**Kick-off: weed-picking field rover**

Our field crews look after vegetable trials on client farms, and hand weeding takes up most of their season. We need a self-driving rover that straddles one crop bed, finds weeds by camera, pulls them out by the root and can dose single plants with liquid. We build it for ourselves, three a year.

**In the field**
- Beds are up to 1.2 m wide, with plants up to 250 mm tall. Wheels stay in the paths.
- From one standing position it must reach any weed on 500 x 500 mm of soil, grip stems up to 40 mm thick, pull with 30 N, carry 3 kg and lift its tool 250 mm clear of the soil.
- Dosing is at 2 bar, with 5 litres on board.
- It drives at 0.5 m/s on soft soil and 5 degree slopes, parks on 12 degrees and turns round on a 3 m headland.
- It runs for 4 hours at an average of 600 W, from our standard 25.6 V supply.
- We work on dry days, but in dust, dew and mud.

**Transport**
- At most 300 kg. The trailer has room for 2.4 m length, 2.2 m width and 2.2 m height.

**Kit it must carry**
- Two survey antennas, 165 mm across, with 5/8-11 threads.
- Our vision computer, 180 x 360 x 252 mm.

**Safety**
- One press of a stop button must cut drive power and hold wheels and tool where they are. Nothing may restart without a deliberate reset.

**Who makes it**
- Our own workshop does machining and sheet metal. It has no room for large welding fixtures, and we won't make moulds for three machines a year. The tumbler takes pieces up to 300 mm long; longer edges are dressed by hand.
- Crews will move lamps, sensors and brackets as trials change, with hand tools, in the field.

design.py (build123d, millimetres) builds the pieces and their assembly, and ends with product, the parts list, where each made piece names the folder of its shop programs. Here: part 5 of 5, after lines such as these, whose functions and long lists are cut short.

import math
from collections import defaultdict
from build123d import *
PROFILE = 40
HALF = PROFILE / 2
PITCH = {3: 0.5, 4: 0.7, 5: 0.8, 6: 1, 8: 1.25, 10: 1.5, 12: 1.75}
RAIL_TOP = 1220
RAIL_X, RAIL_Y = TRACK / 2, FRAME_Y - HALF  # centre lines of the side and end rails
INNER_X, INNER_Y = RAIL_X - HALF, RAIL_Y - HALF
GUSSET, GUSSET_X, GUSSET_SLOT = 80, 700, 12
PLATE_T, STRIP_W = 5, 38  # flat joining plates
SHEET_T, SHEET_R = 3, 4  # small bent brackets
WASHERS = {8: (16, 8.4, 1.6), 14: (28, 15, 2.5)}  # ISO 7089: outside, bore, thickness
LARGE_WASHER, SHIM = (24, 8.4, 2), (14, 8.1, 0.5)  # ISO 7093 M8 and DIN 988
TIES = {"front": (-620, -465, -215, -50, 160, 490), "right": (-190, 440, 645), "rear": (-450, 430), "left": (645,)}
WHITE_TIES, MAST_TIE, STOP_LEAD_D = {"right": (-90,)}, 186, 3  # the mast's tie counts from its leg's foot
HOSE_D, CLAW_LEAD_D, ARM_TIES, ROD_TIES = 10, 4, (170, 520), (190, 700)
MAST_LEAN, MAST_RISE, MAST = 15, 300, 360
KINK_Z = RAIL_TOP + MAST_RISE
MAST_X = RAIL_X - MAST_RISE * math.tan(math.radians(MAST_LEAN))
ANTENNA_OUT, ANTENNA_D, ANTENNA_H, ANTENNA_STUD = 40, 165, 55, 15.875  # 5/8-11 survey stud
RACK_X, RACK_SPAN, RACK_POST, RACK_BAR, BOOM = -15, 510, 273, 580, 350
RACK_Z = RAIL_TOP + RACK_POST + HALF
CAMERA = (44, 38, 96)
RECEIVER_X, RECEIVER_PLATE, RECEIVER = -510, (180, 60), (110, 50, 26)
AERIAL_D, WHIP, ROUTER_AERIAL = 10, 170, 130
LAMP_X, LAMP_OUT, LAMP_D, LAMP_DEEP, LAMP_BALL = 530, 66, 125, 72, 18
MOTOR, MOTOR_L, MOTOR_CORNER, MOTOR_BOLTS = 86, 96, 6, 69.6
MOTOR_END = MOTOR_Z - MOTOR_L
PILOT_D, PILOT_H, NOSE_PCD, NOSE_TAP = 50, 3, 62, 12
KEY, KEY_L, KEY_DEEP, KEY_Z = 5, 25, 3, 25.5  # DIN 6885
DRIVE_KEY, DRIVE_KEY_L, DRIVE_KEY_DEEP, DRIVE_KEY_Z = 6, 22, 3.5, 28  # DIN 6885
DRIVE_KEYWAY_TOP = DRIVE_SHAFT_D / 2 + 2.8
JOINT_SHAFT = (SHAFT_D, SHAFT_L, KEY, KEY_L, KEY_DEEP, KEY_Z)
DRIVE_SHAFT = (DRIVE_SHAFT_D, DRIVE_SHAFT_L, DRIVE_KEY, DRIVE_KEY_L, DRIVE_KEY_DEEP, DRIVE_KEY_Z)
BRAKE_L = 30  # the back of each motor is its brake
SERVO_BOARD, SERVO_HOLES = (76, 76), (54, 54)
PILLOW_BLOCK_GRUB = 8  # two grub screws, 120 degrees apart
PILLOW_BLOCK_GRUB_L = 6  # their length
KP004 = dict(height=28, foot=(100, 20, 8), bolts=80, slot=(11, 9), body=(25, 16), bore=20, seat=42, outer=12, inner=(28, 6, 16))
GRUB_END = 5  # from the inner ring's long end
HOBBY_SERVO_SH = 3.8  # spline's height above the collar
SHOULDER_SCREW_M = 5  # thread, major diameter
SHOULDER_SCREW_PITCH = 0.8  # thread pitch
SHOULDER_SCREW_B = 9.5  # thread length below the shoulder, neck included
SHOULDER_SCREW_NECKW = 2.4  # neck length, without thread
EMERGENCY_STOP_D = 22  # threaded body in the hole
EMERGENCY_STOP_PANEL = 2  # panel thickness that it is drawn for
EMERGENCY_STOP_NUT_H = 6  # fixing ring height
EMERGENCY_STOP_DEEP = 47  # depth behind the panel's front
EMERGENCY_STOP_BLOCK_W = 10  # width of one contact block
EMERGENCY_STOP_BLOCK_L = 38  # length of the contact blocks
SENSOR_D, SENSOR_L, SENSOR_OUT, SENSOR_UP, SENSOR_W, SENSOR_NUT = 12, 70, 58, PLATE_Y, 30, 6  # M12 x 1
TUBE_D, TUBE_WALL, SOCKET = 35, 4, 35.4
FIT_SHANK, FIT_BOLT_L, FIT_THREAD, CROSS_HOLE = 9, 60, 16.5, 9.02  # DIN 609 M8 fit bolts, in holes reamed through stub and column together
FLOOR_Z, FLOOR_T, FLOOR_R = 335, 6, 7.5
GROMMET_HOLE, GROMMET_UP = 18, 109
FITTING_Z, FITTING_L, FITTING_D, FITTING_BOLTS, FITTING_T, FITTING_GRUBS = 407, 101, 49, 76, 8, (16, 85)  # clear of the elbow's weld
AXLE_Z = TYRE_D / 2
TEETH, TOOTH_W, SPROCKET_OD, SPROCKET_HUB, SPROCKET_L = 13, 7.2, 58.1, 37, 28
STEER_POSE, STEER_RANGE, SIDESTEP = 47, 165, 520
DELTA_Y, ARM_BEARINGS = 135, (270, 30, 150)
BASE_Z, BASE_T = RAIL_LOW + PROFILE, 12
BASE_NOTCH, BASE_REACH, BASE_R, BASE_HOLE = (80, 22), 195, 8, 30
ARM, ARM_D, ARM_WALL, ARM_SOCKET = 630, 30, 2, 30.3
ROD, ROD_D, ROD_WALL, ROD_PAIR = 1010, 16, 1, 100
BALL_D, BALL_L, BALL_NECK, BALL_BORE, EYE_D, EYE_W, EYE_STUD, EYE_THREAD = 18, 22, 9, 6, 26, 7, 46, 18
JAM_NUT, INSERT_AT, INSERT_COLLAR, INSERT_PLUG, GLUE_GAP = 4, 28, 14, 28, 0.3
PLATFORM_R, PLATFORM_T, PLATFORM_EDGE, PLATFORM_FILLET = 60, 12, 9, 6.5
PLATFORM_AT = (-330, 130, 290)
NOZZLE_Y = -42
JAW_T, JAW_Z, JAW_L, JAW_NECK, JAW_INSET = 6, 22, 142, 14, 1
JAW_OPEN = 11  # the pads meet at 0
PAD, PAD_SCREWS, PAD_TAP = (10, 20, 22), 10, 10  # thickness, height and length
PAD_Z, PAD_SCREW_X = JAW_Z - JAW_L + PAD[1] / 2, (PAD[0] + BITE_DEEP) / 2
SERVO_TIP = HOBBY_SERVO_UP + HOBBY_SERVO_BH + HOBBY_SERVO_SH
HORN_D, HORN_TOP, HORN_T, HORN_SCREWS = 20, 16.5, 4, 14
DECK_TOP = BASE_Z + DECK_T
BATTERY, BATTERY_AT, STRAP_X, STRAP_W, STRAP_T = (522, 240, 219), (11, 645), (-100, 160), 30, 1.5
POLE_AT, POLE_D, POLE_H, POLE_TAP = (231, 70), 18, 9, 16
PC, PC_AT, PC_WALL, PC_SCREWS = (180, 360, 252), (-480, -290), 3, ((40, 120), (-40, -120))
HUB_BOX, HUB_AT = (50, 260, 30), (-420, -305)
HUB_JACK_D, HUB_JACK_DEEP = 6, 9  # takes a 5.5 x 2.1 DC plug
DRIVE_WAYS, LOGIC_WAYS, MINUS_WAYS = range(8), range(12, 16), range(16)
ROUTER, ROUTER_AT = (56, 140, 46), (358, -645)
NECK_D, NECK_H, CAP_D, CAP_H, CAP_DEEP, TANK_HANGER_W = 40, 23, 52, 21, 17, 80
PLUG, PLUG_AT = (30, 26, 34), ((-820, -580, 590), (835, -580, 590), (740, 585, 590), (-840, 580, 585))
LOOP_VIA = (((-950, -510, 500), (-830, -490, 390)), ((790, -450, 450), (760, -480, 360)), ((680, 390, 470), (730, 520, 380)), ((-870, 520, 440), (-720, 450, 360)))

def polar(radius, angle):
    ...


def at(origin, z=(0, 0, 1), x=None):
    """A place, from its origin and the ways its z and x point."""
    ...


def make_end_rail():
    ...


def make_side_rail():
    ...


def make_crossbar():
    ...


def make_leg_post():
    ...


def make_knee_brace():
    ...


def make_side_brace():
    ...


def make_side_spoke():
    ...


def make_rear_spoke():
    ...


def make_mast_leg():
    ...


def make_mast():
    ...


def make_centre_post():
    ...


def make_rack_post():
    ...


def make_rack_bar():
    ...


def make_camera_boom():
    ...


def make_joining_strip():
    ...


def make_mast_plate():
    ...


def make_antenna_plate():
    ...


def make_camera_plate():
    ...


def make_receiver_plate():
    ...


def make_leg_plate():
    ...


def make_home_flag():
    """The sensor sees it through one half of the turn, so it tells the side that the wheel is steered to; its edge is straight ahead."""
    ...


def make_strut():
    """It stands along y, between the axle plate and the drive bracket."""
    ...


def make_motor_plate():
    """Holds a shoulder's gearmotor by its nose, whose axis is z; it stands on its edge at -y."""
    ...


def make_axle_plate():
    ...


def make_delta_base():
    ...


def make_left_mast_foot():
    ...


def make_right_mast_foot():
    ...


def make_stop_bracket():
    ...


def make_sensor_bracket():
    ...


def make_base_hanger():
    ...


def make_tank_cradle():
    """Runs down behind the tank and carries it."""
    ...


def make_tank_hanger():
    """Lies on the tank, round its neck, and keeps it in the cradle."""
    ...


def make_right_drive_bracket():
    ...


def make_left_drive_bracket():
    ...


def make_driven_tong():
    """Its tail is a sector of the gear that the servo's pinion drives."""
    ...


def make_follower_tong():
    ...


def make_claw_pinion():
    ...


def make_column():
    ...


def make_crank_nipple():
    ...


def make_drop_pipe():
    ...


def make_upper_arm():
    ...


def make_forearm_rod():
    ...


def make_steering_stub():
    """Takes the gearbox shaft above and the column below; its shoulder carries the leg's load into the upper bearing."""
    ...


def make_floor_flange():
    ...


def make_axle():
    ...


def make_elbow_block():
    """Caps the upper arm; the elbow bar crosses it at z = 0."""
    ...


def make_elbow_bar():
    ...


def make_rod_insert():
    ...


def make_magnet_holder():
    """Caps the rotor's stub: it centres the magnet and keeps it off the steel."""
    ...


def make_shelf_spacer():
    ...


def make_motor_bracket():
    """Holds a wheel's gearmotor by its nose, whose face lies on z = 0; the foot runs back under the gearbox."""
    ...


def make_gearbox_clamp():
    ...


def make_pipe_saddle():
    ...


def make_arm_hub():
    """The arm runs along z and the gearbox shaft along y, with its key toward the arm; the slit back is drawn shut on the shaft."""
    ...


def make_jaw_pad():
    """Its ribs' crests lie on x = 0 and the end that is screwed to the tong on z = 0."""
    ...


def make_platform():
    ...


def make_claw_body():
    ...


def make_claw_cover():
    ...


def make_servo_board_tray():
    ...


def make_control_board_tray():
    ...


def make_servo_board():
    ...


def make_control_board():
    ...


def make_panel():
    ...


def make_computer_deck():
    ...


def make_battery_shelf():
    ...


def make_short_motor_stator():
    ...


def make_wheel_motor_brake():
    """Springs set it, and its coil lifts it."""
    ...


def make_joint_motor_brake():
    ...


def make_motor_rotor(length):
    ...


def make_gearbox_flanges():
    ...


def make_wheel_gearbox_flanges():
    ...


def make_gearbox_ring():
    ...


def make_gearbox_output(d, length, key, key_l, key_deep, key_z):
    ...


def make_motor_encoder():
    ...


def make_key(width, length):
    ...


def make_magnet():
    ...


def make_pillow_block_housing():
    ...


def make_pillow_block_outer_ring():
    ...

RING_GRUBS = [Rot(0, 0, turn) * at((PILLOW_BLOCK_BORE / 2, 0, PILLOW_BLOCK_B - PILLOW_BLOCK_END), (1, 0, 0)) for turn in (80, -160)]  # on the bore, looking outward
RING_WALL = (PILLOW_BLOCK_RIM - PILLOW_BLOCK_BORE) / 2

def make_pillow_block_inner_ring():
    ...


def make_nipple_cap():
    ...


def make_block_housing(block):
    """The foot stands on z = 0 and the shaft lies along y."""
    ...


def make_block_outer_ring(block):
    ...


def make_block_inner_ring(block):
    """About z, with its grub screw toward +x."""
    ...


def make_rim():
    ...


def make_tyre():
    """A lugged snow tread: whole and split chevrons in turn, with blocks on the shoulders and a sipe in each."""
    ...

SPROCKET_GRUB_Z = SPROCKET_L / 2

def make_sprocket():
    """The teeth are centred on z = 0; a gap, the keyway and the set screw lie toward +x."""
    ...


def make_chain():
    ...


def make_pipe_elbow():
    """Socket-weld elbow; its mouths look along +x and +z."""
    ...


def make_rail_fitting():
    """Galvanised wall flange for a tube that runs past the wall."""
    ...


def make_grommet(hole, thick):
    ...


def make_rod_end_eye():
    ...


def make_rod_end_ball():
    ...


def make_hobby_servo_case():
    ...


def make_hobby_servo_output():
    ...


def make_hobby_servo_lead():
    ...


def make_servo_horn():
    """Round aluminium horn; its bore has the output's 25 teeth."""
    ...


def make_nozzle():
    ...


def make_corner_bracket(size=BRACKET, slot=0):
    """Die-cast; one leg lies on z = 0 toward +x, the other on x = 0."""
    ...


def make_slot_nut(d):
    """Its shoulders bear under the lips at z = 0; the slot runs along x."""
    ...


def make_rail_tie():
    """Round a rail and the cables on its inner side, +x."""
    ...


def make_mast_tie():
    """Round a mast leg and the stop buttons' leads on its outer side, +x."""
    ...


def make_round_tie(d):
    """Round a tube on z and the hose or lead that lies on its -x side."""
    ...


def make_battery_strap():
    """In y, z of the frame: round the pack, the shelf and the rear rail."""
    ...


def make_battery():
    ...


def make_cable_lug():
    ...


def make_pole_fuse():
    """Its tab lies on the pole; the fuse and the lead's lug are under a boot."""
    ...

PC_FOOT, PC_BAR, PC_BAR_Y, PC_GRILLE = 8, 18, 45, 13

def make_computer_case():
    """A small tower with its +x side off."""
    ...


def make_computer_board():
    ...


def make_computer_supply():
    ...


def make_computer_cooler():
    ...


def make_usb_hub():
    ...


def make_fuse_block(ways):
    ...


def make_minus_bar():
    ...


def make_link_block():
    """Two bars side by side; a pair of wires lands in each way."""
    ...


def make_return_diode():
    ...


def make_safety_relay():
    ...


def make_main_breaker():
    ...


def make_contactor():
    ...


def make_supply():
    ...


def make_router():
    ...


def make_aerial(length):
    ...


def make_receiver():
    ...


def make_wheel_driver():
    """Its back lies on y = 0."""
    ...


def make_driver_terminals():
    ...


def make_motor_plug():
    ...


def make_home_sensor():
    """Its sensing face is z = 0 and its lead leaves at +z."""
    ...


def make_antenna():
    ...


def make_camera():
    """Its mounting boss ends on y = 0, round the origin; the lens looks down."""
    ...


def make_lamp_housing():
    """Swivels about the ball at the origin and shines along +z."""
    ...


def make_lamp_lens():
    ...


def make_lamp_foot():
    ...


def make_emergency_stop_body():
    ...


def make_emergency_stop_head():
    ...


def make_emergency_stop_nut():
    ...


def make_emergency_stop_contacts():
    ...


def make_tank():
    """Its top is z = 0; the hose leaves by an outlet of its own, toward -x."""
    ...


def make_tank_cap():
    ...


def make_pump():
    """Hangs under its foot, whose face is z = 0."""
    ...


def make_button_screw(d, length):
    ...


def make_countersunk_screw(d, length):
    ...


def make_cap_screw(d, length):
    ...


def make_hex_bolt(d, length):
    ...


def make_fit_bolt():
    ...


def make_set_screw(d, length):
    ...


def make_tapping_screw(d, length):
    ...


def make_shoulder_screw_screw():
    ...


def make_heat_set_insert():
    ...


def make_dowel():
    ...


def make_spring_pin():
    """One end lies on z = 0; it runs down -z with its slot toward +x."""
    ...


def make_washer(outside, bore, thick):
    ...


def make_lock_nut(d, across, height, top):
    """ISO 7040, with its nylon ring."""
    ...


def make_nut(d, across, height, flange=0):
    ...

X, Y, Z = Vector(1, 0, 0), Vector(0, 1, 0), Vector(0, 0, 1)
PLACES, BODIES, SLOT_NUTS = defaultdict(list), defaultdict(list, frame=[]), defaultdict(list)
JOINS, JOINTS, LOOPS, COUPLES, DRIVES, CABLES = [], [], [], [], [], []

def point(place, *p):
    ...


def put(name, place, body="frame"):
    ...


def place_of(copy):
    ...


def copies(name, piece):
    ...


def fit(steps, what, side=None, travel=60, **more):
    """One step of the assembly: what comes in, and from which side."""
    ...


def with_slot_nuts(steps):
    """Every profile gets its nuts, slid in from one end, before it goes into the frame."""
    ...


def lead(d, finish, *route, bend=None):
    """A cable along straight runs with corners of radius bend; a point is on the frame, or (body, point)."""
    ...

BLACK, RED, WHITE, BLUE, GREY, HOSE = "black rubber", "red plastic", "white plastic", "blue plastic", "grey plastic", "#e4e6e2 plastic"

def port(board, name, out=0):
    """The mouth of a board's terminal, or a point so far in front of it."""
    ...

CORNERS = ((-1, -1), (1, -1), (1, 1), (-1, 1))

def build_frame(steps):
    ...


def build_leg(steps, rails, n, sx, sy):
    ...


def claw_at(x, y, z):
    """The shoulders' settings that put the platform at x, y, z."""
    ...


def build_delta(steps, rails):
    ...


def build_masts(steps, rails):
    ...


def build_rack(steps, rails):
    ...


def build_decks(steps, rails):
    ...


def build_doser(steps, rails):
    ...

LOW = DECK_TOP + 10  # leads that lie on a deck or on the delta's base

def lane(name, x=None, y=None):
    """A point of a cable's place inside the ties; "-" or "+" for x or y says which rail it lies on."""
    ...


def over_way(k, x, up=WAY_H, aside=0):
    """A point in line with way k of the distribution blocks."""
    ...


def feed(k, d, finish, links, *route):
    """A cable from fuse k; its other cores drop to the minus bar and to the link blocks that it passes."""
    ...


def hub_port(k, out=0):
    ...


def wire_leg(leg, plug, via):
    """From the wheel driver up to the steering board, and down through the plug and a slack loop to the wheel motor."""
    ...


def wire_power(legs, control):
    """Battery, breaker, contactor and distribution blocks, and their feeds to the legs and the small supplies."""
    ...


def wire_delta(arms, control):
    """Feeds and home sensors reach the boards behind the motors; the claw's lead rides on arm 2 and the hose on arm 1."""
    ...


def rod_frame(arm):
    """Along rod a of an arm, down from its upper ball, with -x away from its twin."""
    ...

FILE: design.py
def wire_top(control):
    """Computer, camera, antennas, lamps and stop buttons."""
    pc = lambda *p: point(Pos(*PC_AT, DECK_TOP), *p)
    feed(12, 7, BLACK, (), over_way(12, 585), over_way(10, 540, 48), over_way(-1, 535, 48), lane("outer", 510, "-") + Z * 24, lane("outer", 440, "-") + Z * 24, lane("outer", 380, "-"), lane("outer", -320, "-"), pc(160, -130, 45), pc(85, -130, 45))
    socket = Vector(ROUTER_AT[0] - 40, ROUTER_AT[1] + ROUTER[0] / 2 - 10, DECK_TOP + ROUTER[2] / 2)
    lead(5, BLUE, socket, socket + Y * 50, (240, -580, LOW + 10), lane("upper", 220, "-"), lane("upper", -335, "-"), pc(130, -20, 50), pc(63, -20, 50))
    lead(4, WHITE, hub_port(5), hub_port(5, 45), pc(120, 110, 90), pc(105, 110, 50), pc(63, 110, 50))
    jack = lambda out=0, aside=0: point(place_of("USB hub-1"), aside, HUB_JACK_DEEP - HUB_BOX[1] / 2 - out, HUB_BOX[2] / 2)
    lead(4, BLACK, pc(85, -160, 75), pc(110, -160, 75), jack(35, 50), jack(35), jack())  # the hub's 12 V
    camera = point(place_of("Camera-1"), 0, -6 - CAMERA[1] / 2, CAMERA[2] - 16)
    lead(4, BLACK, camera, camera + Z * 25, (25, -1115, 1600), (20, -980, 1590), (10, -860, 1552), (RACK_X - 25, -RAIL_Y + 30, RACK_Z + 40), (-230, -600, 1440), hub_port(0, 70), hub_port(0), bend=60)
    receiver = place_of("Satellite receiver-1")
    lead(4, BLACK, point(receiver, -RECEIVER[1] / 2, 0, 9), point(receiver, -RECEIVER[1] / 2 - 50, 0, 9), (-350, -200, 1520), hub_port(4, 60), hub_port(4), bend=50)
    for side in (-1, 1):
        under, socket = Vector(side * (MAST_X + ANTENNA_OUT), -36, KINK_Z + MAST + PLATE_T + 12), Vector(RECEIVER_X + side * (RECEIVER[0] / 2 - 20), 0, receiver.position.Z + RECEIVER[2])
        inner, crossbar = side * (MAST_X - HALF - 3), KINK_Z + 2 * PROFILE + 3
        lead(5, BLACK, under, under - Z * 45, (inner, -34, under.Z - 100), (inner, 0, under.Z - 150), (inner, 0, crossbar), (socket.X + side * 90, 0, crossbar), socket + Vector(side * 50, 0, 32), socket + Z * 32, socket)
    for n, (side, name) in enumerate(((-1, "middle"), (1, "near")), 1):
        lamp = place_of(f"Lamp housing-{n}")
        lead(4, BLACK, port(control, "lamps"), port(control, "lamps", 25), lane("middle", "+", -30) + Z * (side - 1), lane("middle", "+", "-") + Z * (side - 1), lane("middle", side * LAMP_X + 50, "-") + Z * (side - 1),
             (side * LAMP_X, -RAIL_Y, RAIL_TOP + 22), point(lamp, 0, 30, -12), point(lamp, 0, 24, 18.5))
    terminal = lambda n, block, up: min((point(place_of(f"Stop button contacts-{n}"), block * EMERGENCY_STOP_BLOCK_W / 2, end * (EMERGENCY_STOP_BLOCK_L / 2 - 5), 8 - EMERGENCY_STOP_DEEP) for end in (-1, 1)), key=lambda p: -up * p.Z)
    for n in (1, 2):
        lead(1.5, RED, terminal(n, -1, 1), terminal(n, -1, 1) + Z * 16, terminal(n, 1, 1) + Z * 16, terminal(n, 1, 1))  # links the two contacts in series
    past_mast = [(MAST_X + 34, 30, KINK_Z + 120), (MAST_X - 42, 30, KINK_Z + 120), (MAST_X - 42, 30, KINK_Z + 60), (MAST_X - 90, 30, KINK_Z + 60), (MAST_X - 130, 13, KINK_Z + 60)]
    across = lambda up: [Vector(side * (x - up), y, z + up) for side, places in ((-1, past_mast), (1, past_mast[::-1])) for x, y, z in places]  # in the crossbar's rear slot
    lead(STOP_LEAD_D, RED, terminal(2, -1, -1), terminal(2, -1, -1) - Z * 44, *across(2), terminal(1, -1, -1) - Z * 44, terminal(1, -1, -1))  # links the two buttons in series
    for y, start in ((-3, [terminal(1, 1, -1), terminal(1, 1, -1) - Z * 50]), (3, [terminal(2, 1, -1), terminal(2, 1, -1) - Z * 50, *across(-2)])):
        tied = [point(place_of("Mast leg-2"), HALF + STOP_LEAD_D / 2 + 0.1, y - 12, MAST_TIE + up) for up in (HALF, -HALF)]
        lead(STOP_LEAD_D, RED, *start, (MAST_X + 34, y - 12, KINK_Z + 30), *tied, (RAIL_X - 5, y - 42, RAIL_TOP + 120), (INNER_X - 35, y - 30, RAIL_TOP + 20),
             port(control, "stop", 22) + Y * y / 2, port(control, "stop") + Y * y / 2, bend=60)


def wire_up(steps, rails, legs, arms):
    control = place_of("Control board-1")
    for leg, plug, via in zip(legs, PLUG_AT, LOOP_VIA):
        wire_leg(leg, Vector(plug), via)
    wire_power(legs, control)
    wire_delta(arms, control)
    wire_top(control)
    for rail, inward in (("front", Y), ("right", -X), ("rear", -Y), ("left", X)):
        along = inward.cross(Z)
        for name, spots in (("Rail tie", TIES), ("White rail tie", WHITE_TIES)):
            for s in spots.get(rail, ()):
                middle = Vector(s, -inward.Y * RAIL_Y, BASE_Z) if inward.Y else Vector(-inward.X * RAIL_X, s, BASE_Z)
                JOINS.append([fit(steps, put(name, at(middle, along, inward)), in_place="tied"), rails[rail], "tie"])
    JOINS.append([fit(steps, put("Mast tie", place_of("Mast leg-2") * Pos(0, 0, MAST_TIE)), in_place="tied"), "Mast leg-2", "tie"])
    for n, arm in enumerate(arms[:2], 1):
        for name, place, body, host, spots in (("Arm tie", arm["arm"], arm["body"], f"Upper arm-{n}", ARM_TIES), ("Rod tie", rod_frame(arm), f"rod {n}a", f"Forearm rod-{2 * n - 1}", ROD_TIES)):
            JOINS.extend([fit(steps, put(name, place * Pos(0, 0, z), body), in_place="tied"), host, "tie"] for z in spots)


def made(folder, material, finish, **more):
    return {"folder": folder, "material": material, "finish": finish, **more}


def bought(name, material, finish, grams, *threads):
    return {"bought": name, "material": material, "finish": finish, "grams": grams, **({"threads": list(threads)} if threads else {})}


def thread(d, start, end, male=False, pitch=None):
    return {"male": male, "d": d, "pitch": pitch or PITCH[d], "from": list(start), "to": list(end)}


EXTRUDED, MACHINED, BENT, STEEL = "aluminium 6063-T6", "aluminium 6061-T6", "aluminium 5052-H32", "mild steel S235"
STRONG_STEEL = "structural steel S355"
BRAKED_MOTOR = "NEMA 34 stepper motor 86 x 66, 3.4 N m, 6 A, 1.8 mH, with spring-applied brake 2 N m 24 V 15 W"
JOINT_MOTOR = BRAKED_MOTOR + " and planetary gearbox 47:1, keyed shaft 16"
WHEEL_MOTOR = BRAKED_MOTOR + ", encoder and planetary gearbox 16:1, keyed shaft 20 in taper roller bearings, 2500 N radial at its end"
COLUMN_BLOCK = "pillow block UCP207, shaft 35, 47.6 high, bolts 127 apart"
AXLE_BLOCK = "pillow block KP004, shaft 20, 28 high, bolts 80 apart"
WHEEL = "pneumatic wheel 4.10-6 with snow tread on a steel rim, bore 20, 130 kg"
ROD_END = "high-misalignment rod end M8, bore 6, tilt 35 deg"
CLAW_SERVO = "hobby servo standard 65 g, digital, waterproof, 270 deg, 3.2 N m"
STOP_BUTTON = "emergency stop button 22 mm, 40 mm head, twist release, 2 NC, 10 A"
COMPUTER = "small tower computer with graphics card and 24 V DC supply, 200 W"
LAMP = "round LED work lamp 125 mm on a ball foot, 24 V 18 W"
STEPPER_DRIVER = "closed-loop stepper driver 20 to 50 V, 8 A, RS-485"
CANISTER = "HDPE tank 6 l with vented filler cap, hose outlet and dip tube"
WIRELESS = "wireless router with two aerials and 5 ports, 12 V 8 W"
RTK = "RTK satellite receiver for two antennas, with a radio and whip for the base station's corrections, USB, 5 V 2 W"
BOARD_TAPS = [thread(3, (a * SERVO_HOLES[0] / 2, b * SERVO_HOLES[1] / 2, MOTOR_END), (a * SERVO_HOLES[0] / 2, b * SERVO_HOLES[1] / 2, MOTOR_END + 8)) for a in (-1, 1) for b in (-1, 1)]
NOSE_TAPS = [thread(6, (*polar(NOSE_PCD / 2, a), 0), (*polar(NOSE_PCD / 2, a), -NOSE_TAP)) for a in range(45, 360, 90)]

RING_TAPS = [thread(PILLOW_BLOCK_GRUB, point(seat, 0, 0, RING_WALL), seat.position, pitch=1) for seat in RING_GRUBS]
GRUB_Z = KP004["inner"][2] - GRUB_END
GRUB_TAP = thread(6, (KP004["inner"][0] / 2, 0, GRUB_Z), (KP004["bore"] / 2, 0, GRUB_Z))


if __name__ == "__main__":
    order = []
    frame_rails = build_frame(order)
    four_legs = [build_leg(order, frame_rails, n, sx, sy) for n, (sx, sy) in enumerate(CORNERS, 1)]
    delta_arms = build_delta(order, frame_rails)
    build_doser(order, frame_rails)
    build_decks(order, frame_rails)
    build_masts(order, frame_rails)
    build_rack(order, frame_rails)
    wire_up(order, frame_rails, four_legs, delta_arms)
    straight = {f"steering {n}": side * STEER_POSE for n, side in enumerate((-1, 1, -1, 1), 1)}
    crabwise = {f"steering {n}": 2 * STEER_POSE for n in (2, 4)}  # parallel to legs 1 and 3
    sidestep = {"roll": SIDESTEP, **{f"wheel {n}": side * round(math.degrees(SIDESTEP / AXLE_Z)) for n, side in ((2, 1), (4, -1))}}
    nozzle = Vector(PLATFORM_AT) + Y * NOZZLE_Y

    assembly = Compound(children=[
        *copies("End rail", make_end_rail()),  # End rail
        *copies("Side rail", make_side_rail()),  # Side rail
        *copies("Leg post", make_leg_post()),  # Leg post
        *copies("Knee brace", make_knee_brace()),  # Knee brace
        *copies("Side brace", make_side_brace()),  # Side brace
        *copies("Side spoke", make_side_spoke()),  # Side spoke
        *copies("Rear spoke", make_rear_spoke()),  # Rear spoke
        *copies("Crossbar", make_crossbar()),  # Crossbar
        *copies("Mast leg", make_mast_leg()),  # Mast leg
        *copies("Mast", make_mast()),  # Mast
        *copies("Centre post", make_centre_post()),  # Centre post
        *copies("Rack post", make_rack_post()),  # Rack post
        *copies("Rack bar", make_rack_bar()),  # Rack bar
        *copies("Camera boom", make_camera_boom()),  # Camera boom
        *copies("Joining strip", make_joining_strip()),  # Joining strip
        *copies("Mast plate", make_mast_plate()),  # Mast plate
        *copies("Antenna plate", make_antenna_plate()),  # Antenna plate
        *copies("Camera plate", make_camera_plate()),  # Camera plate
        *copies("Motor plate", make_motor_plate()),  # Motor plate
        *copies("Motor bracket", make_motor_bracket()),  # Motor bracket
        *copies("Delta base", make_delta_base()),  # Delta base
        *copies("Gearbox clamp", make_gearbox_clamp()),  # Gearbox clamp
        *copies("Pipe saddle", make_pipe_saddle()),  # Pipe saddle
        *copies("Arm hub", make_arm_hub()),  # Arm hub
        *copies("Elbow block", make_elbow_block()),  # Elbow block
        *copies("Rod insert", make_rod_insert()),  # Rod insert
        *copies("Magnet holder", make_magnet_holder()),  # Magnet holder
        *copies("Platform", make_platform()),  # Platform
        *copies("Shelf spacer", make_shelf_spacer()),  # Shelf spacer
        *copies("Receiver plate", make_receiver_plate()),  # Receiver plate
        *copies("Sensor bracket", make_sensor_bracket()),  # Sensor bracket
        *copies("Base hanger", make_base_hanger()),  # Base hanger
        *copies("Tank hanger", make_tank_hanger()),  # Tank hanger
        *copies("Tank cradle", make_tank_cradle()),  # Tank cradle
        *copies("Left mast foot", make_left_mast_foot()),  # Left mast foot
        *copies("Right mast foot", make_right_mast_foot()),  # Right mast foot
        *copies("Stop bracket", make_stop_bracket()),  # Stop bracket
        *copies("Leg plate", make_leg_plate()),  # Leg plate
        *copies("Axle plate", make_axle_plate()),  # Axle plate
        *copies("Right drive bracket", make_right_drive_bracket()),  # Right drive bracket
        *copies("Left drive bracket", make_left_drive_bracket()),  # Left drive bracket
        *copies("Column", make_column()),  # Column
        *copies("Crank nipple", make_crank_nipple()),  # Crank nipple
        *copies("Drop pipe", make_drop_pipe()),  # Drop pipe
        *copies("Floor flange", make_floor_flange()),  # Floor flange
        *copies("Strut", make_strut()),  # Strut
        *copies("Steering stub", make_steering_stub()),  # Steering stub
        *copies("Home flag", make_home_flag()),  # Home flag
        *copies("Axle", make_axle()),  # Axle
        *copies("Elbow bar", make_elbow_bar()),  # Elbow bar
        *copies("Upper arm", make_upper_arm()),  # Upper arm
        *copies("Forearm rod", make_forearm_rod()),  # Forearm rod
        *copies("Driven tong", make_driven_tong()),  # Driven tong
        *copies("Follower tong", make_follower_tong()),  # Follower tong
        *copies("Claw pinion", make_claw_pinion()),  # Claw pinion
        *copies("Jaw pad", make_jaw_pad()),  # Jaw pad
        *copies("Claw body", make_claw_body()),  # Claw body
        *copies("Claw cover", make_claw_cover()),  # Claw cover
        *copies("Servo board tray", make_servo_board_tray()),  # Servo board tray
        *copies("Control board tray", make_control_board_tray()),  # Control board tray
        *copies("Servo board", make_servo_board()),  # Servo board
        *copies("Control board", make_control_board()),  # Control board
        *copies("Panel", make_panel()),  # Panel
        *copies("Computer deck", make_computer_deck()),  # Computer deck
        *copies("Battery shelf", make_battery_shelf()),  # Battery shelf
        *copies("Joint motor stator", make_short_motor_stator()),  # Joint motor stator
        *copies("Joint motor rotor", make_motor_rotor(MOTOR_L - BRAKE_L)),  # Joint motor rotor
        *copies("Joint motor brake", make_joint_motor_brake()),  # Joint motor brake
        *copies("Joint gearbox flanges", make_gearbox_flanges()),  # Joint gearbox flanges
        *copies("Joint gearbox ring", make_gearbox_ring()),  # Joint gearbox ring
        *copies("Joint gearbox output", make_gearbox_output(*JOINT_SHAFT)),  # Joint gearbox output
        *copies("Wheel motor stator", make_short_motor_stator()),  # Wheel motor stator
        *copies("Wheel motor rotor", make_motor_rotor(MOTOR_L - BRAKE_L)),  # Wheel motor rotor
        *copies("Wheel motor brake", make_wheel_motor_brake()),  # Wheel motor brake
        *copies("Wheel gearbox flanges", make_wheel_gearbox_flanges()),  # Wheel gearbox flanges
        *copies("Wheel gearbox ring", make_gearbox_ring()),  # Wheel gearbox ring
        *copies("Wheel gearbox output", make_gearbox_output(*DRIVE_SHAFT)),  # Wheel gearbox output
        *copies("Wheel motor encoder", make_motor_encoder()),  # Wheel motor encoder
        *copies("Key 5x25", make_key(KEY, KEY_L)),  # Key 5x25
        *copies("Key 6x22", make_key(DRIVE_KEY, DRIVE_KEY_L)),  # Key 6x22
        *copies("Encoder magnet", make_magnet()),  # Encoder magnet
        *copies("Column bearing", make_pillow_block_housing()),  # Column bearing
        *copies("Column bearing outer ring", make_pillow_block_outer_ring()),  # Column bearing outer ring
        *copies("Column bearing inner ring", make_pillow_block_inner_ring()),  # Column bearing inner ring
        *copies("Bearing grub screw", make_set_screw(PILLOW_BLOCK_GRUB, PILLOW_BLOCK_GRUB_L)),  # Bearing grub screw
        *copies("Nipple cap", make_nipple_cap()),  # Nipple cap
        *copies("Axle bearing", make_block_housing(KP004)),  # Axle bearing
        *copies("Axle bearing outer ring", make_block_outer_ring(KP004)),  # Axle bearing outer ring
        *copies("Axle bearing inner ring", make_block_inner_ring(KP004)),  # Axle bearing inner ring
        *copies("Wheel rim", make_rim()),  # Wheel rim
        *copies("Tyre", make_tyre()),  # Tyre
        *copies("Sprocket", make_sprocket()),  # Sprocket
        *copies("Roller chain", make_chain()),  # Roller chain
        *copies("Pipe elbow", make_pipe_elbow()),  # Pipe elbow
        *copies("Rail fitting", make_rail_fitting()),  # Rail fitting
        *copies("Grommet", make_grommet(GROMMET_HOLE, FLOOR_T)),  # Grommet
        *copies("Hose grommet", make_grommet(BASE_HOLE, BASE_T)),  # Hose grommet
        *copies("Rod end", make_rod_end_eye()),  # Rod end
        *copies("Rod end ball", make_rod_end_ball()),  # Rod end ball
        *copies("Claw servo", make_hobby_servo_case()),  # Claw servo
        *copies("Claw servo output", make_hobby_servo_output()),  # Claw servo output
        *copies("Claw servo lead", make_hobby_servo_lead()),  # Claw servo lead
        *copies("Servo horn", make_servo_horn()),  # Servo horn
        *copies("Nozzle", make_nozzle()),  # Nozzle
        *copies("Corner bracket", make_corner_bracket()),  # Corner bracket
        *copies("Gusset", make_corner_bracket(GUSSET, GUSSET_SLOT)),  # Gusset
        *copies("Slot nut M8", make_slot_nut(8)),  # Slot nut M8
        *copies("Slot nut M5", make_slot_nut(5)),  # Slot nut M5
        *copies("Rail tie", make_rail_tie()),  # Rail tie
        *copies("White rail tie", make_rail_tie()),  # White rail tie
        *copies("Mast tie", make_mast_tie()),  # Mast tie
        *copies("Arm tie", make_round_tie(ARM_D)),  # Arm tie
        *copies("Rod tie", make_round_tie(ROD_D)),  # Rod tie
        *copies("Heat-set insert", make_heat_set_insert()),  # Heat-set insert
        *copies("Washer M8", make_washer(*WASHERS[8])),  # Washer M8
        *copies("Washer M14", make_washer(*WASHERS[14])),  # Washer M14
        *copies("Large washer M8", make_washer(*LARGE_WASHER)),  # Large washer M8
        *copies("Shim ring", make_washer(*SHIM)),  # Shim ring
        *copies("Battery strap", make_battery_strap()),  # Battery strap
        *copies("Battery", make_battery()),  # Battery
        *copies("Pole fuse", make_pole_fuse()),  # Pole fuse
        *copies("Cable lug", make_cable_lug()),  # Cable lug
        *copies("Computer case", make_computer_case()),  # Computer case
        *copies("Computer board", make_computer_board()),  # Computer board
        *copies("Computer supply", make_computer_supply()),  # Computer supply
        *copies("Computer cooler", make_computer_cooler()),  # Computer cooler
        *copies("USB hub", make_usb_hub()),  # USB hub
        *copies("Drive fuse block", make_fuse_block(DRIVE_WAYS)),  # Drive fuse block
        *copies("Logic fuse block", make_fuse_block(LOGIC_WAYS)),  # Logic fuse block
        *copies("Minus bar", make_minus_bar()),  # Minus bar
        *copies("Link block", make_link_block()),  # Link block
        *copies("Main breaker", make_main_breaker()),  # Main breaker
        *copies("Contactor", make_contactor()),  # Contactor
        *copies("Return diode", make_return_diode()),  # Return diode
        *copies("Safety relay", make_safety_relay()),  # Safety relay
        *copies("Converter", make_supply()),  # Converter
        *copies("Servo supply", make_supply()),  # Servo supply
        *copies("Wireless router", make_router()),  # Wireless router
        *copies("Router aerial", make_aerial(ROUTER_AERIAL)),  # Router aerial
        *copies("Satellite receiver", make_receiver()),  # Satellite receiver
        *copies("Radio whip", make_aerial(WHIP)),  # Radio whip
        *copies("Wheel driver", make_wheel_driver()),  # Wheel driver
        *copies("Driver terminals", make_driver_terminals()),  # Driver terminals
        *copies("Motor plug", make_motor_plug()),  # Motor plug
        *copies("Home sensor", make_home_sensor()),  # Home sensor
        *copies("Antenna", make_antenna()),  # Antenna
        *copies("Camera", make_camera()),  # Camera
        *copies("Lamp housing", make_lamp_housing()),  # Lamp housing
        *copies("Lamp lens", make_lamp_lens()),  # Lamp lens
        *copies("Lamp foot", make_lamp_foot()),  # Lamp foot
        *copies("Stop button body", make_emergency_stop_body()),  # Stop button body
        *copies("Stop button head", make_emergency_stop_head()),  # Stop button head
        *copies("Stop button nut", make_emergency_stop_nut()),  # Stop button nut
        *copies("Stop button contacts", make_emergency_stop_contacts()),  # Stop button contacts
        *copies("Tank", make_tank()),  # Tank
        *copies("Tank cap", make_tank_cap()),  # Tank cap
        *copies("Dosing pump", make_pump()),  # Dosing pump
        *copies("Button screw M3x5", make_button_screw(3, 5)),  # Button screw M3x5
        *copies("Button screw M3x10", make_button_screw(3, 10)),  # Button screw M3x10
        *copies("Button screw M3x16", make_button_screw(3, 16)),  # Button screw M3x16
        *copies("Button screw M4x8", make_button_screw(4, 8)),  # Button screw M4x8
        *copies("Button screw M4x12", make_button_screw(4, 12)),  # Button screw M4x12
        *copies("Button screw M5x12", make_button_screw(5, 12)),  # Button screw M5x12
        *copies("Button screw M6x12", make_button_screw(6, 12)),  # Button screw M6x12
        *copies("Button screw M6x16", make_button_screw(6, 16)),  # Button screw M6x16
        *copies("Button screw M6x22", make_button_screw(6, 22)),  # Button screw M6x22
        *copies("Button screw M8x14", make_button_screw(8, 14)),  # Button screw M8x14
        *copies("Button screw M8x16", make_button_screw(8, 16)),  # Button screw M8x16
        *copies("Button screw M8x22", make_button_screw(8, 22)),  # Button screw M8x22
        *copies("Button screw M8x25", make_button_screw(8, 25)),  # Button screw M8x25
        *copies("Button screw M8x30", make_button_screw(8, 30)),  # Button screw M8x30
        *copies("Button screw M8x70", make_button_screw(8, 70)),  # Button screw M8x70
        *copies("Countersunk screw M8x22", make_countersunk_screw(8, 22)),  # Countersunk screw M8x22
        *copies("Countersunk screw M8x50", make_countersunk_screw(8, 50)),  # Countersunk screw M8x50
        *copies("Countersunk screw M8x70", make_countersunk_screw(8, 70)),  # Countersunk screw M8x70
        *copies("Cap screw M6x30", make_cap_screw(6, 30)),  # Cap screw M6x30
        *copies("Cap screw M6x35", make_cap_screw(6, 35)),  # Cap screw M6x35
        *copies("Cap screw M6x50", make_cap_screw(6, 50)),  # Cap screw M6x50
        *copies("Cap screw M8x16", make_cap_screw(8, 16)),  # Cap screw M8x16
        *copies("Cap screw M8x25", make_cap_screw(8, 25)),  # Cap screw M8x25
        *copies("Set screw M6x6", make_set_screw(6, 6)),  # Set screw M6x6
        *copies("Set screw M6x12", make_set_screw(6, 12)),  # Set screw M6x12
        *copies("Set screw M6x25", make_set_screw(6, 25)),  # Set screw M6x25
        *copies("Set screw M10x10", make_set_screw(10, 10)),  # Set screw M10x10
        *copies("Hex bolt M6x45", make_hex_bolt(6, 45)),  # Hex bolt M6x45
        *copies("Hex bolt M8x25", make_hex_bolt(8, 25)),  # Hex bolt M8x25
        *copies("Fit bolt M8x60", make_fit_bolt()),  # Fit bolt M8x60
        *copies("Hex bolt M14x55", make_hex_bolt(14, 55)),  # Hex bolt M14x55
        *copies("Tapping screw 2.9x19", make_tapping_screw(2.9, 19)),  # Tapping screw 2.9x19
        *copies("Tapping screw 3.5x9.5", make_tapping_screw(3.5, 9.5)),  # Tapping screw 3.5x9.5
        *copies("Tapping screw 4.2x13", make_tapping_screw(4.2, 13)),  # Tapping screw 4.2x13
        *copies("Antenna bolt", make_hex_bolt(ANTENNA_STUD, 22.2)),  # Antenna bolt
        *copies("Tong pivot", make_shoulder_screw_screw()),  # Tong pivot
        *copies("Dowel 5x20", make_dowel()),  # Dowel 5x20
        *copies("Spring pin 10x40", make_spring_pin()),  # Spring pin 10x40
        *copies("Flange nut M8", make_nut(8, 13, 8, 17.9)),  # Flange nut M8
        *copies("Lock nut M6", make_lock_nut(6, 10, 5.2, 7)),  # Lock nut M6
        *copies("Lock nut M8", make_lock_nut(8, 13, 6.8, 9.2)),  # Lock nut M8
        *copies("Lock nut M14", make_lock_nut(14, 21, 12.8, 17)),  # Lock nut M14
        *copies("Jam nut M8", make_nut(8, 13, JAM_NUT)),  # Jam nut M8
        *copies("Sensor nut", make_nut(SENSOR_D, 18, SENSOR_NUT)),  # Sensor nut
    ])

    product = {
        "name": "Weed-picking field rover",
        "yearly": 3,
        "pieces": {
            "End rail": made("end_rail", EXTRUDED, "aluminium"),
            "Side rail": made("side_rail", EXTRUDED, "aluminium"),
            "Leg post": made("leg_post", EXTRUDED, "aluminium"),
            "Knee brace": made("knee_brace", EXTRUDED, "aluminium"),
            "Side brace": made("side_brace", EXTRUDED, "aluminium"),
            "Side spoke": made("side_spoke", EXTRUDED, "aluminium"),
            "Rear spoke": made("rear_spoke", EXTRUDED, "aluminium"),
            "Crossbar": made("crossbar", EXTRUDED, "aluminium"),
            "Mast leg": made("mast_leg", EXTRUDED, "aluminium"),
            "Mast": made("mast", EXTRUDED, "aluminium"),
            "Centre post": made("centre_post", EXTRUDED, "aluminium"),
            "Rack post": made("rack_post", EXTRUDED, "aluminium"),
            "Rack bar": made("rack_bar", EXTRUDED, "aluminium"),
            "Camera boom": made("camera_boom", EXTRUDED, "aluminium"),
            "Joining strip": made("joining_strip", MACHINED, "aluminium"),
            "Mast plate": made("mast_plate", MACHINED, "aluminium"),
            "Antenna plate": made("antenna_plate", MACHINED, "aluminium"),
            "Camera plate": made("camera_plate", MACHINED, "aluminium"),
            "Motor plate": made("motor_plate", MACHINED, "aluminium"),
            "Motor bracket": made("motor_bracket", MACHINED, "aluminium"),
            "Delta base": made("delta_base", MACHINED, "aluminium"),
            "Gearbox clamp": made("gearbox_clamp", MACHINED, "aluminium"),
            "Pipe saddle": made("pipe_saddle", MACHINED, "aluminium"),
            "Arm hub": made("arm_hub", MACHINED, "aluminium"),
            "Elbow block": made("elbow_block", MACHINED, "aluminium"),
            "Rod insert": made("rod_insert", MACHINED, "aluminium"),
            "Magnet holder": made("magnet_holder", MACHINED, "aluminium"),
            "Platform": made("platform", MACHINED, "aluminium"),
            "Shelf spacer": made("shelf_spacer", MACHINED, "aluminium"),
            "Receiver plate": made("receiver_plate", MACHINED, "white paint"),
            "Sensor bracket": made("sensor_bracket", BENT, "aluminium"),
            "Base hanger": made("base_hanger", BENT, "aluminium"),
            "Tank hanger": made("tank_hanger", BENT, "aluminium"),
            "Tank cradle": made("tank_cradle", STRONG_STEEL, "zinc steel"),
            "Left mast foot": made("left_mast_foot", STRONG_STEEL, "zinc steel"),
            "Right mast foot": made("right_mast_foot", STRONG_STEEL, "zinc steel"),
            "Stop bracket": made("stop_bracket", STRONG_STEEL, "zinc steel"),
            "Leg plate": made("leg_plate", STRONG_STEEL, "#85878a paint"),
            "Axle plate": made("axle_plate", STEEL, "#85878a paint"),
            "Right drive bracket": made("right_drive_bracket", STRONG_STEEL, "#85878a paint"),
            "Left drive bracket": made("left_drive_bracket", STRONG_STEEL, "#85878a paint"),
            "Column": made("column", STRONG_STEEL, "#6a5f5b paint"),
            "Crank nipple": made("crank_nipple", STRONG_STEEL, "#6a5f5b paint"),
            "Drop pipe": made("drop_pipe", STRONG_STEEL, "#6a5f5b paint"),
            "Floor flange": made("floor_flange", STEEL, "#6a5f5b paint"),
            "Strut": made("strut", STEEL, "#6a5f5b paint"),
            "Steering stub": made("steering_stub", "steel C45", "zinc steel"),
            "Home flag": made("home_flag", STEEL, "zinc steel"),
            "Axle": made("axle", "steel C45", "zinc steel"),
            "Elbow bar": made("elbow_bar", "stainless steel 303", "stainless steel"),
            "Upper arm": made("upper_arm", MACHINED, "#343638 paint"),
            "Forearm rod": made("forearm_rod", MACHINED, "black paint"),
            "Driven tong": made("driven_tong", "stainless steel 304", "stainless steel"),
            "Follower tong": made("follower_tong", "stainless steel 304", "stainless steel"),
            "Claw pinion": made("claw_pinion", "stainless steel 304", "stainless steel"),
            "Jaw pad": made("jaw_pad", "stainless steel 303", "stainless steel"),
            "Claw body": made("claw_body", "PA12", "dark grey plastic"),
            "Claw cover": made("claw_cover", "PA12", "dark grey plastic"),
            "Servo board tray": made("servo_board_tray", "PA12", "dark grey plastic"),
            "Control board tray": made("control_board_tray", "PA12", "dark grey plastic"),
            "Servo board": made("servo_board", "FR4", "green"),
            "Control board": made("control_board", "FR4", "green"),
            "Panel": made("panel", "plywood", "white paint"),
            "Computer deck": made("computer_deck", "plywood", "plywood"),
            "Battery shelf": made("battery_shelf", "plywood", "white paint"),
            "Joint motor stator": bought(JOINT_MOTOR, "laminated steel", "black paint", 1400),
            "Joint motor rotor": bought(JOINT_MOTOR, "steel", "bright steel", 650),
            "Joint motor brake": bought(JOINT_MOTOR, "steel", "black paint", 950, *BOARD_TAPS),
            "Joint gearbox flanges": bought(JOINT_MOTOR, "aluminium", "aluminium", 650, *NOSE_TAPS),
            "Joint gearbox ring": bought(JOINT_MOTOR, "steel", "blackened steel", 900),
            "Joint gearbox output": bought(JOINT_MOTOR, "steel", "bright steel", 750),
            "Wheel motor stator": bought(WHEEL_MOTOR, "laminated steel", "black paint", 1400),
            "Wheel motor rotor": bought(WHEEL_MOTOR, "steel", "bright steel", 650),
            "Wheel motor brake": bought(WHEEL_MOTOR, "steel", "black paint", 950),
            "Wheel gearbox flanges": bought(WHEEL_MOTOR, "aluminium", "aluminium", 650, *NOSE_TAPS),
            "Wheel gearbox ring": bought(WHEEL_MOTOR, "steel", "blackened steel", 900),
            "Wheel gearbox output": bought(WHEEL_MOTOR, "steel", "bright steel", 750),
            "Wheel motor encoder": bought(WHEEL_MOTOR, "pa6", "black plastic", 30),
            "Key 5x25": bought("parallel key DIN6885 A 5 x 5 x 25, steel C45", "steel C45", "bright steel", 4.7),
            "Key 6x22": bought("parallel key DIN6885 A 6 x 6 x 22, steel C45", "steel C45", "bright steel", 5.9),
            "Encoder magnet": bought("encoder magnet, neodymium disc 6 x 2.5, magnetised across its diameter", "neodymium", "nickel", 0.5),
            "Column bearing": bought(COLUMN_BLOCK, "cast iron", "#27507a paint", 1120),
            "Column bearing outer ring": bought(COLUMN_BLOCK, "bearing steel 100Cr6 with rubber seals", "blackened steel", 264),
            "Column bearing inner ring": bought(COLUMN_BLOCK, "bearing steel 100Cr6", "bright steel", 213, *RING_TAPS),
            "Bearing grub screw": bought("grub screw M8 x 1, 6 long, supplied with the bearing", "alloy steel 45H", "blackened steel", 1.6, thread(PILLOW_BLOCK_GRUB, (0, 0, 0), (0, 0, -PILLOW_BLOCK_GRUB_L), True, 1)),
            "Nipple cap": bought("push-on dust cap for a grease point", "LDPE", "yellow plastic", 0.6),
            "Axle bearing": bought(AXLE_BLOCK, "zinc", "zinc", 110),
            "Axle bearing outer ring": bought(AXLE_BLOCK, "bearing steel 100Cr6 with rubber seals", "blackened steel", 50),
            "Axle bearing inner ring": bought(AXLE_BLOCK, "bearing steel 100Cr6", "bright steel", 45, GRUB_TAP),
            "Wheel rim": bought(WHEEL, "steel", "#d9d8cc paint", 1500),
            "Tyre": bought(WHEEL, "rubber", "black rubber", 1800),
            "Sprocket": bought("sprocket 08B-1, 13 teeth, bore 20, keyway 6", "steel C45", "blackened steel", 215, thread(6, (SPROCKET_HUB / 2, 0, SPROCKET_GRUB_Z), (DRIVE_KEYWAY_TOP, 0, SPROCKET_GRUB_Z))),
            "Roller chain": bought("roller chain 08B-1, simplex, 52 pitches", "steel", "blackened steel", 460),
            "Pipe elbow": bought("socket-weld elbow 90 deg for 35 mm tube", STEEL, "#85604e paint", 350),
            "Rail fitting": bought("tube clamp wall flange for 35 mm tube, galvanised", "cast iron", "zinc steel", 1000, *[thread(10, (FITTING_D / 2 + 2, 0, z), (SOCKET / 2, 0, z)) for z in FITTING_GRUBS]),
            "Grommet": bought("push-in rubber grommet for an 18 mm hole in 6 mm plate", "rubber", "black rubber", 2),
            "Hose grommet": bought("push-in rubber grommet for a 30 mm hole in 12 mm plate", "rubber", "black rubber", 4),
            "Rod end": bought(ROD_END, "steel", "zinc steel", 26, thread(8, (0, 0, -EYE_STUD), (0, 0, -EYE_THREAD), True)),
            "Rod end ball": bought(ROD_END, "bearing steel", "chrome", 19),
            "Claw servo": bought(CLAW_SERVO, "pa6, glass-filled", "black plastic", 63.8),
            "Claw servo output": bought(CLAW_SERVO, "brass", "brass", 1.2, thread(3, (0, 0, SERVO_TIP), (0, 0, SERVO_TIP - HOBBY_SERVO_SH - 1))),
            "Claw servo lead": bought(CLAW_SERVO, "copper wire in pvc", "red plastic", 0.2),
            "Servo horn": bought("round aluminium horn, 25 teeth, M3 holes 14 apart", "aluminium", "aluminium", 4, *[thread(3, (s * HORN_SCREWS / 2, 0, HORN_TOP), (s * HORN_SCREWS / 2, 0, HORN_TOP - HORN_T)) for s in (-1, 1)]),
            "Nozzle": bought("dosing nozzle M8 with check valve and 6 mm hose barb", "stainless steel 303", "stainless steel", 14, thread(8, (0, 0, 0), (0, 0, -PLATFORM_T), True)),
            "Corner bracket": bought("corner bracket 40 x 40 for slot 8 profile", "die-cast aluminium", "aluminium", 45),
            "Gusset": bought("corner bracket 80 x 80 x 36 for slot 8 profile", "die-cast aluminium", "aluminium", 125),
            "Slot nut M8": bought("T-slot nut for profile, slot 8, M8, drop-in with ball, steel", "mild steel", "zinc steel", 12.6, thread(8, (0, 0, 1.2), (0, 0, -6.4))),
            "Slot nut M5": bought("T-slot nut for profile, slot 8, M5, drop-in with ball, steel", "mild steel", "zinc steel", 14, thread(5, (0, 0, 1.2), (0, 0, -6.4))),
            "Rail tie": bought("UV-proof nylon cable tie, 4.8 wide, 370 long", "pa66", "black plastic", 2.5),
            "White rail tie": bought("natural nylon cable tie, 4.8 wide, 370 long", "pa66", "white plastic", 2.5),
            "Mast tie": bought("natural nylon cable tie, 4.8 wide, 200 long", "pa66", "white plastic", 1.3),
            "Arm tie": bought("UV-proof nylon cable tie, 4.8 wide, 200 long", "pa66", "black plastic", 1.3),
            "Rod tie": bought("UV-proof nylon cable tie, 4.8 wide, 120 long", "pa66", "black plastic", 0.8),
            "Heat-set insert": {"bought": "INSERT M5x8"},
            "Washer M8": {"bought": "ISO7089 M8"},
            "Washer M14": {"bought": "ISO7089 M14"},
            "Large washer M8": bought("large or penny washer ISO7093 M8, 24 x 2, zinc steel", "steel", "zinc steel", 6.2),
            "Shim ring": bought("shim ring 8 x 14 x 0.5, steel, DIN 988", "steel", "bright steel", 0.4),
            "Battery strap": bought("webbing strap 30 mm with cam buckle", "fabric", "#2c2c2e fabric", 90),
            "Battery": bought("LiFePO4 battery 25.6 V 150 Ah with protection board and thermistor", "ABS", "black plastic", 33000, *[thread(8, (POLE_AT[0], s * POLE_AT[1], BATTERY[2] + POLE_H), (POLE_AT[0], s * POLE_AT[1], BATTERY[2] + POLE_H - POLE_TAP)) for s in (-1, 1)]),
            "Pole fuse": bought("battery terminal fuse 80 A, 58 V, with holder and boot", "copper", "red plastic", 60),
            "Cable lug": bought("tube cable lug 16 mm2, M8", "copper", "zinc steel", 14),
            "Computer case": bought(COMPUTER, "steel", "black paint", 2800, *[thread(6, (x, y, 0), (x, y, PC_FOOT + PC_WALL)) for x, y in PC_SCREWS]),
            "Computer board": bought(COMPUTER, "FR4", "#23292a plastic", 1600),
            "Computer supply": bought(COMPUTER, "steel", "dark grey paint", 900),
            "Computer cooler": bought(COMPUTER, "aluminium", "#3d8fc4 paint", 350),
            "USB hub": bought("self-powered USB hub, 7 ports of 0.9 A, supply 12 V", "ABS", "white plastic", 220),
            "Drive fuse block": bought("blade fuse block, 8 ways from one M6 stud, 32 V 100 A", "PBT", "#3a3a3c plastic", 190),
            "Logic fuse block": bought("blade fuse block, 4 ways from one M6 stud, 32 V 100 A", "PBT", "#3a3a3c plastic", 110),
            "Minus bar": bought("bus bar on an insulating base, 16 screws and an M6 stud, 100 A", "PBT", "#3a3a3c plastic", 170),
            "Link block": bought("distribution terminal block, 2 poles of 8 ways, 20 A", "PBT", "#3a3a3c plastic", 60),
            "Main breaker": bought("DC circuit breaker and main switch, 2 poles, 63 A", "PA6", "white plastic", 380),
            "Contactor": bought("DC contactor 100 A, coil 24 V 4 W", "PA6", "grey plastic", 400),
            "Return diode": bought("Schottky diode module 100 V 60 A with screw terminals", "PBT", "black plastic", 30),
            "Safety relay": bought("safety relay 24 V, two force-guided contacts in series, 10 A DC, coil 2 W", "PBT", "yellow plastic", 90),
            "Converter": bought("sealed DC converter 24 V to 12 V, 3 A", "aluminium", "aluminium", 90),
            "Servo supply": bought("sealed DC converter 24 V to 7.4 V, 5 A", "aluminium", "aluminium", 90),
            "Wireless router": bought(WIRELESS, "ABS", "#b9b0d6 plastic", 260),
            "Router aerial": bought(WIRELESS, "ABS", "black plastic", 12),
            "Satellite receiver": bought(RTK, "aluminium", "grey paint", 140),
            "Radio whip": bought(RTK, "ABS", "black plastic", 18),
            "Wheel driver": bought(STEPPER_DRIVER, "aluminium", "#1568a8 paint", 480),
            "Driver terminals": bought(STEPPER_DRIVER, "PA6", "#1f8a5b plastic", 20),
            "Motor plug": bought("keyed inline plug and socket, 12 poles, 9 A", "PA6", "white plastic", 22),
            "Home sensor": bought("inductive proximity sensor M12 x 1, 8 mm, NPN, 10 to 30 V", "brass", "nickel", 35, thread(SENSOR_D, (0, 0, 3), (0, 0, SENSOR_L), True, 1)),
            "Antenna": bought("satellite survey antenna 165 mm, 5/8-11 mount", "ASA", "white plastic", 420, thread(ANTENNA_STUD, (0, 0, 0), (0, 0, 20), False, 2.309)),
            "Camera": bought("USB colour camera with lens, 5 V 2 W", "aluminium", "black paint", 220, thread(6, (0, 0, 0), (0, -10, 0))),
            "Lamp housing": bought(LAMP, "aluminium", "#26272b paint", 420),
            "Lamp lens": bought(LAMP, "PC", "#8d9496 plastic", 60),
            "Lamp foot": bought(LAMP, "steel", "zinc steel", 90),
            "Stop button body": bought(STOP_BUTTON, "pa6", "grey plastic", 14, thread(EMERGENCY_STOP_D, (0, 0, -13), (0, 0, -0.5), True, 1.5)),

            "Stop button head": bought(STOP_BUTTON, "pa6", "red plastic", 14),
            "Stop button nut": bought(STOP_BUTTON, "pa6", "grey plastic", 4, thread(EMERGENCY_STOP_D, (0, 0, -EMERGENCY_STOP_PANEL - EMERGENCY_STOP_NUT_H), (0, 0, -EMERGENCY_STOP_PANEL), False, 1.5)),
            "Stop button contacts": bought(STOP_BUTTON, "pa6", "grey plastic", 28),
            "Tank": bought(CANISTER, "HDPE", "#93ada3 plastic", 410, thread(NECK_D, (0, 0, SHEET_T + 1), (0, 0, NECK_H), True, 4)),
            "Tank cap": bought(CANISTER, "PP", "black plastic", 25, thread(NECK_D, (0, 0, 0), (0, 0, CAP_DEEP), False, 4)),
            "Dosing pump": bought("diaphragm pump 24 V 15 W, 6 mm hose barbs", "PP", "black plastic", 380),
            "Button screw M3x5": {"bought": "ISO7380 M3x5"},
            "Button screw M3x10": {"bought": "ISO7380 M3x10"},
            "Button screw M3x16": {"bought": "ISO7380 M3x16"},
            "Button screw M4x8": {"bought": "ISO7380 M4x8"},
            "Button screw M4x12": {"bought": "ISO7380 M4x12"},
            "Button screw M5x12": {"bought": "ISO7380 M5x12"},
            "Button screw M6x12": {"bought": "ISO7380 M6x12"},
            "Button screw M6x16": {"bought": "ISO7380 M6x16"},
            "Button screw M6x22": {"bought": "ISO7380 M6x22"},
            "Button screw M8x14": {"bought": "ISO7380 M8x14", "finish": "blackened steel"},
            "Button screw M8x16": {"bought": "ISO7380 M8x16", "finish": "blackened steel"},
            "Button screw M8x22": {"bought": "ISO7380 M8x22"},
            "Button screw M8x25": {"bought": "ISO7380 M8x25"},
            "Button screw M8x30": {"bought": "ISO7380 M8x30"},
            "Button screw M8x70": {"bought": "ISO7380 M8x70"},
            "Countersunk screw M8x22": {"bought": "ISO10642 M8x22"},
            "Countersunk screw M8x50": {"bought": "ISO10642 M8x50"},
            "Countersunk screw M8x70": {"bought": "ISO10642 M8x70"},
            "Cap screw M6x30": {"bought": "ISO4762 M6x30"},
            "Cap screw M6x35": {"bought": "ISO4762 M6x35"},
            "Cap screw M6x50": {"bought": "ISO4762 M6x50"},
            "Cap screw M8x16": {"bought": "ISO4762 M8x16"},
            "Cap screw M8x25": {"bought": "ISO4762 M8x25"},
            "Set screw M6x6": {"bought": "ISO4026 M6x6"},
            "Set screw M6x12": {"bought": "ISO4026 M6x12"},
            "Set screw M6x25": {"bought": "ISO4026 M6x25"},
            "Set screw M10x10": {"bought": "ISO4026 M10x10"},
            "Hex bolt M6x45": {"bought": "ISO4017 M6x45"},
            "Hex bolt M8x25": {"bought": "ISO4017 M8x25"},
            "Fit bolt M8x60": bought("hexagon fit bolt DIN 609 M8 x 60, shank 9 k6, class 8.8", "steel, class 8.8", "zinc steel", 34, thread(8, (0, 0, FIT_THREAD - FIT_BOLT_L), (0, 0, -FIT_BOLT_L), True)),
            "Hex bolt M14x55": {"bought": "ISO4017 M14x55"},
            "Tapping screw 2.9x19": {"bought": "TAPPING 2.9x19"},
            "Tapping screw 3.5x9.5": {"bought": "TAPPING 3.5x9.5"},
            "Tapping screw 4.2x13": {"bought": "TAPPING 4.2x13"},
            "Antenna bolt": bought("hex bolt 5/8-11 x 7/8, stainless", "stainless steel 304", "stainless steel", 65, thread(ANTENNA_STUD, (0, 0, 0), (0, 0, -22.2), True, 2.309)),
            "Tong pivot": bought("shoulder screw 6 x 25, M5, ISO 7379, 12.9", "alloy steel 12.9", "blackened steel", 9.3, thread(SHOULDER_SCREW_M, (0, 0, -SHOULDER_SCREW_NECKW), (0, 0, -SHOULDER_SCREW_B), True, SHOULDER_SCREW_PITCH)),
            "Dowel 5x20": {"bought": "ISO2338 5x20"},
            "Spring pin 10x40": bought("slotted spring pin ISO 8752 10 x 40, heavy duty, 70.16 kN", "spring steel", "zinc steel", 14.5),
            "Flange nut M8": bought("serrated flange nut M8, class 8, zinc plated, DIN 6923", "steel, class 8", "zinc steel", 7.9, thread(8, (0, 0, 0), (0, 0, 8))),
            "Lock nut M6": {"bought": "ISO7040 M6"},
            "Lock nut M8": {"bought": "ISO7040 M8"},
            "Lock nut M14": {"bought": "ISO7040 M14"},
            "Jam nut M8": {"bought": "ISO4035 M8"},
            "Sensor nut": {"bought": "ISO4035 M12x1"},
        },
        "bodies": {**BODIES, "frame": []},
        "joins": JOINS,
        # Each ground column is seated in its stub, and the two are drilled and reamed across in one set-up; they stay a pair.
        "tolerances": {"together": [["Column", "Steering stub"]]},
        # Each shoulder's range is its own. The controller keeps the three together within the rod ends' tilt and clear of the frame
        "joints": JOINTS,
        "loops": LOOPS,
        "couples": COUPLES,
        # On 25.6 V a wheel gives 25 N m up to 225 deg/s, 0.64 m/s, and 45 N m only as it starts; on level ground it runs on to 1 m/s with about 15 N m. The drivers' current limits set the peaks.
        # On 25.6 V a shoulder gives 40 N m at 60 deg/s with 2.7 A, and 70 N m up to 49 deg/s with 4.7 A; a steering drive is the same gearmotor, held to 45 deg/s.
        # The claw shuts until the servo's current shows the grip that is asked for, and never stalls.
        "drives": DRIVES,
        "rolls": {"along": [*polar(1, STEER_POSE - 90), 0], "wheels": [[f"wheel {n}", f"Tyre-{n}"] for n in (1, 3)]},
        "tools": [{"on": "Platform-1", "at": list(Vector(PLATFORM_AT) + Vector(0, -(JAW_T + PAD[2]) / 2, PAD_Z)), "payload_kg": 3}],
        # Battery rail, 25.6 V: LiFePO4 pack -> 80 A fuse on its plus pole -> 16 mm2 leads -> two-pole 63 A breaker.
        # Distribution: a drive fuse block (ways 0 to 7), a logic fuse block (12 to 15), a minus bar, and two link blocks, for the RS-485 pair and the brakes' pair.
        # Drive rail, 25.6 V, 50 A at peak: breaker -> contactor -> drive fuse block. With the contactor open, the return diode across it leads what
        #   turning motors feed back into the battery, so the rail stays within 0.6 V of it.
        #   Legs, 15 A each: feed (power, bus and brake pairs) -> wheel driver -> plug -> slack loop -> wheel motor (6 A) and its encoder; the brake pair runs
        #   past the driver to the same plug and on to the brake; wheel driver's terminals, with a branch of the brake pair -> steering servo board -> steering motor (4.7 A), brake and home sensor.
        #   Shoulders, 5 A each: feed (power, bus and brake pairs) -> servo board -> motor (4.7 A), brake and home sensor.
        #   Each servo board reads the magnet on its motor's shaft, and sets and measures the current in both coils.
        #   After every stop the joints home again; a steering joint turns the way that its flag shows, and so never passes its range.
        #   Claw, 7.4 V 5 A: drive fuse block -> servo supply -> shunt on the control board -> lead along arm 2 -> claw servo.
        # Logic rail, 25.6 V, 20 A, ahead of the contactor: computer (fused 10 A), control board (10 A), converter (3 A) and brakes (10 A).
        #   Brakes: logic fuse block -> safety relay -> the brakes' link block. All eleven draw 7.3 A at 25.6 V.
        #   Control board: RS-485 master, with the bus's termination and bias; switches the lamps, and the run circuit's loads: contactor coil, pump and the safety relay's coil.
        #   Run circuit: both stop buttons' contacts, all in series, and a self-holding relay lie in its live lead. A stop, a broken wire or a flat battery drops the drive rail,
        #   sets the brakes and stops the pump; the computer stays on. Nothing starts again until the reset button on the board is pressed.
        # 12 V, 3 A: converter -> wireless router, the link to the operator's laptop.
        # 5 V, USB: computer -> hub -> camera, control board and satellite receiver (coax to both antennas, corrections by its whip).
        #   The hub makes its ports' 5 V itself, from a two-core 12 V lead out of the computer's supply.
        "cables": CABLES,
        # Set screws, and the screws in the steered units, the arms and the claw that have no lock nut, get medium thread locker.
        # The claw's case is packed with grease.
        "order": with_slot_nuts(order),
        "show": [
            {"move": {**crabwise, **claw_at(0, DELTA_Y, 450)}, "seconds": 1.1},
            {"move": sidestep, "seconds": 1.1},
            {"move": {**straight, **claw_at(60, 60, 400), "claw": JAW_OPEN}, "seconds": 1},
            {"move": claw_at(120, 0, JAW_L - JAW_Z + 7), "seconds": 0.9},
            {"move": {"claw": 0}, "seconds": 0.5},
            {"move": claw_at(120, 0, 440), "seconds": 0.8},
            {"move": claw_at(-250, 150, 420), "seconds": 1},
            {"move": {"claw": JAW_OPEN}, "seconds": 0.5},
        ],
        "spec": {"grams": 251000,
                 "volts": 25.6, "watts": 600, "run_hours": 4,
                 "loads": [{"on": on, "newtons": 30, "way": [0, 0, -1]} for on in ("Platform-1", "Jaw pad-1")],  # the pull of a root
                 "flows": [{"of": "water", "bar": 2, "in": list(nozzle + Z * 26), "out": list(nozzle - Z * 16), "bore": 1.5}]},
    }
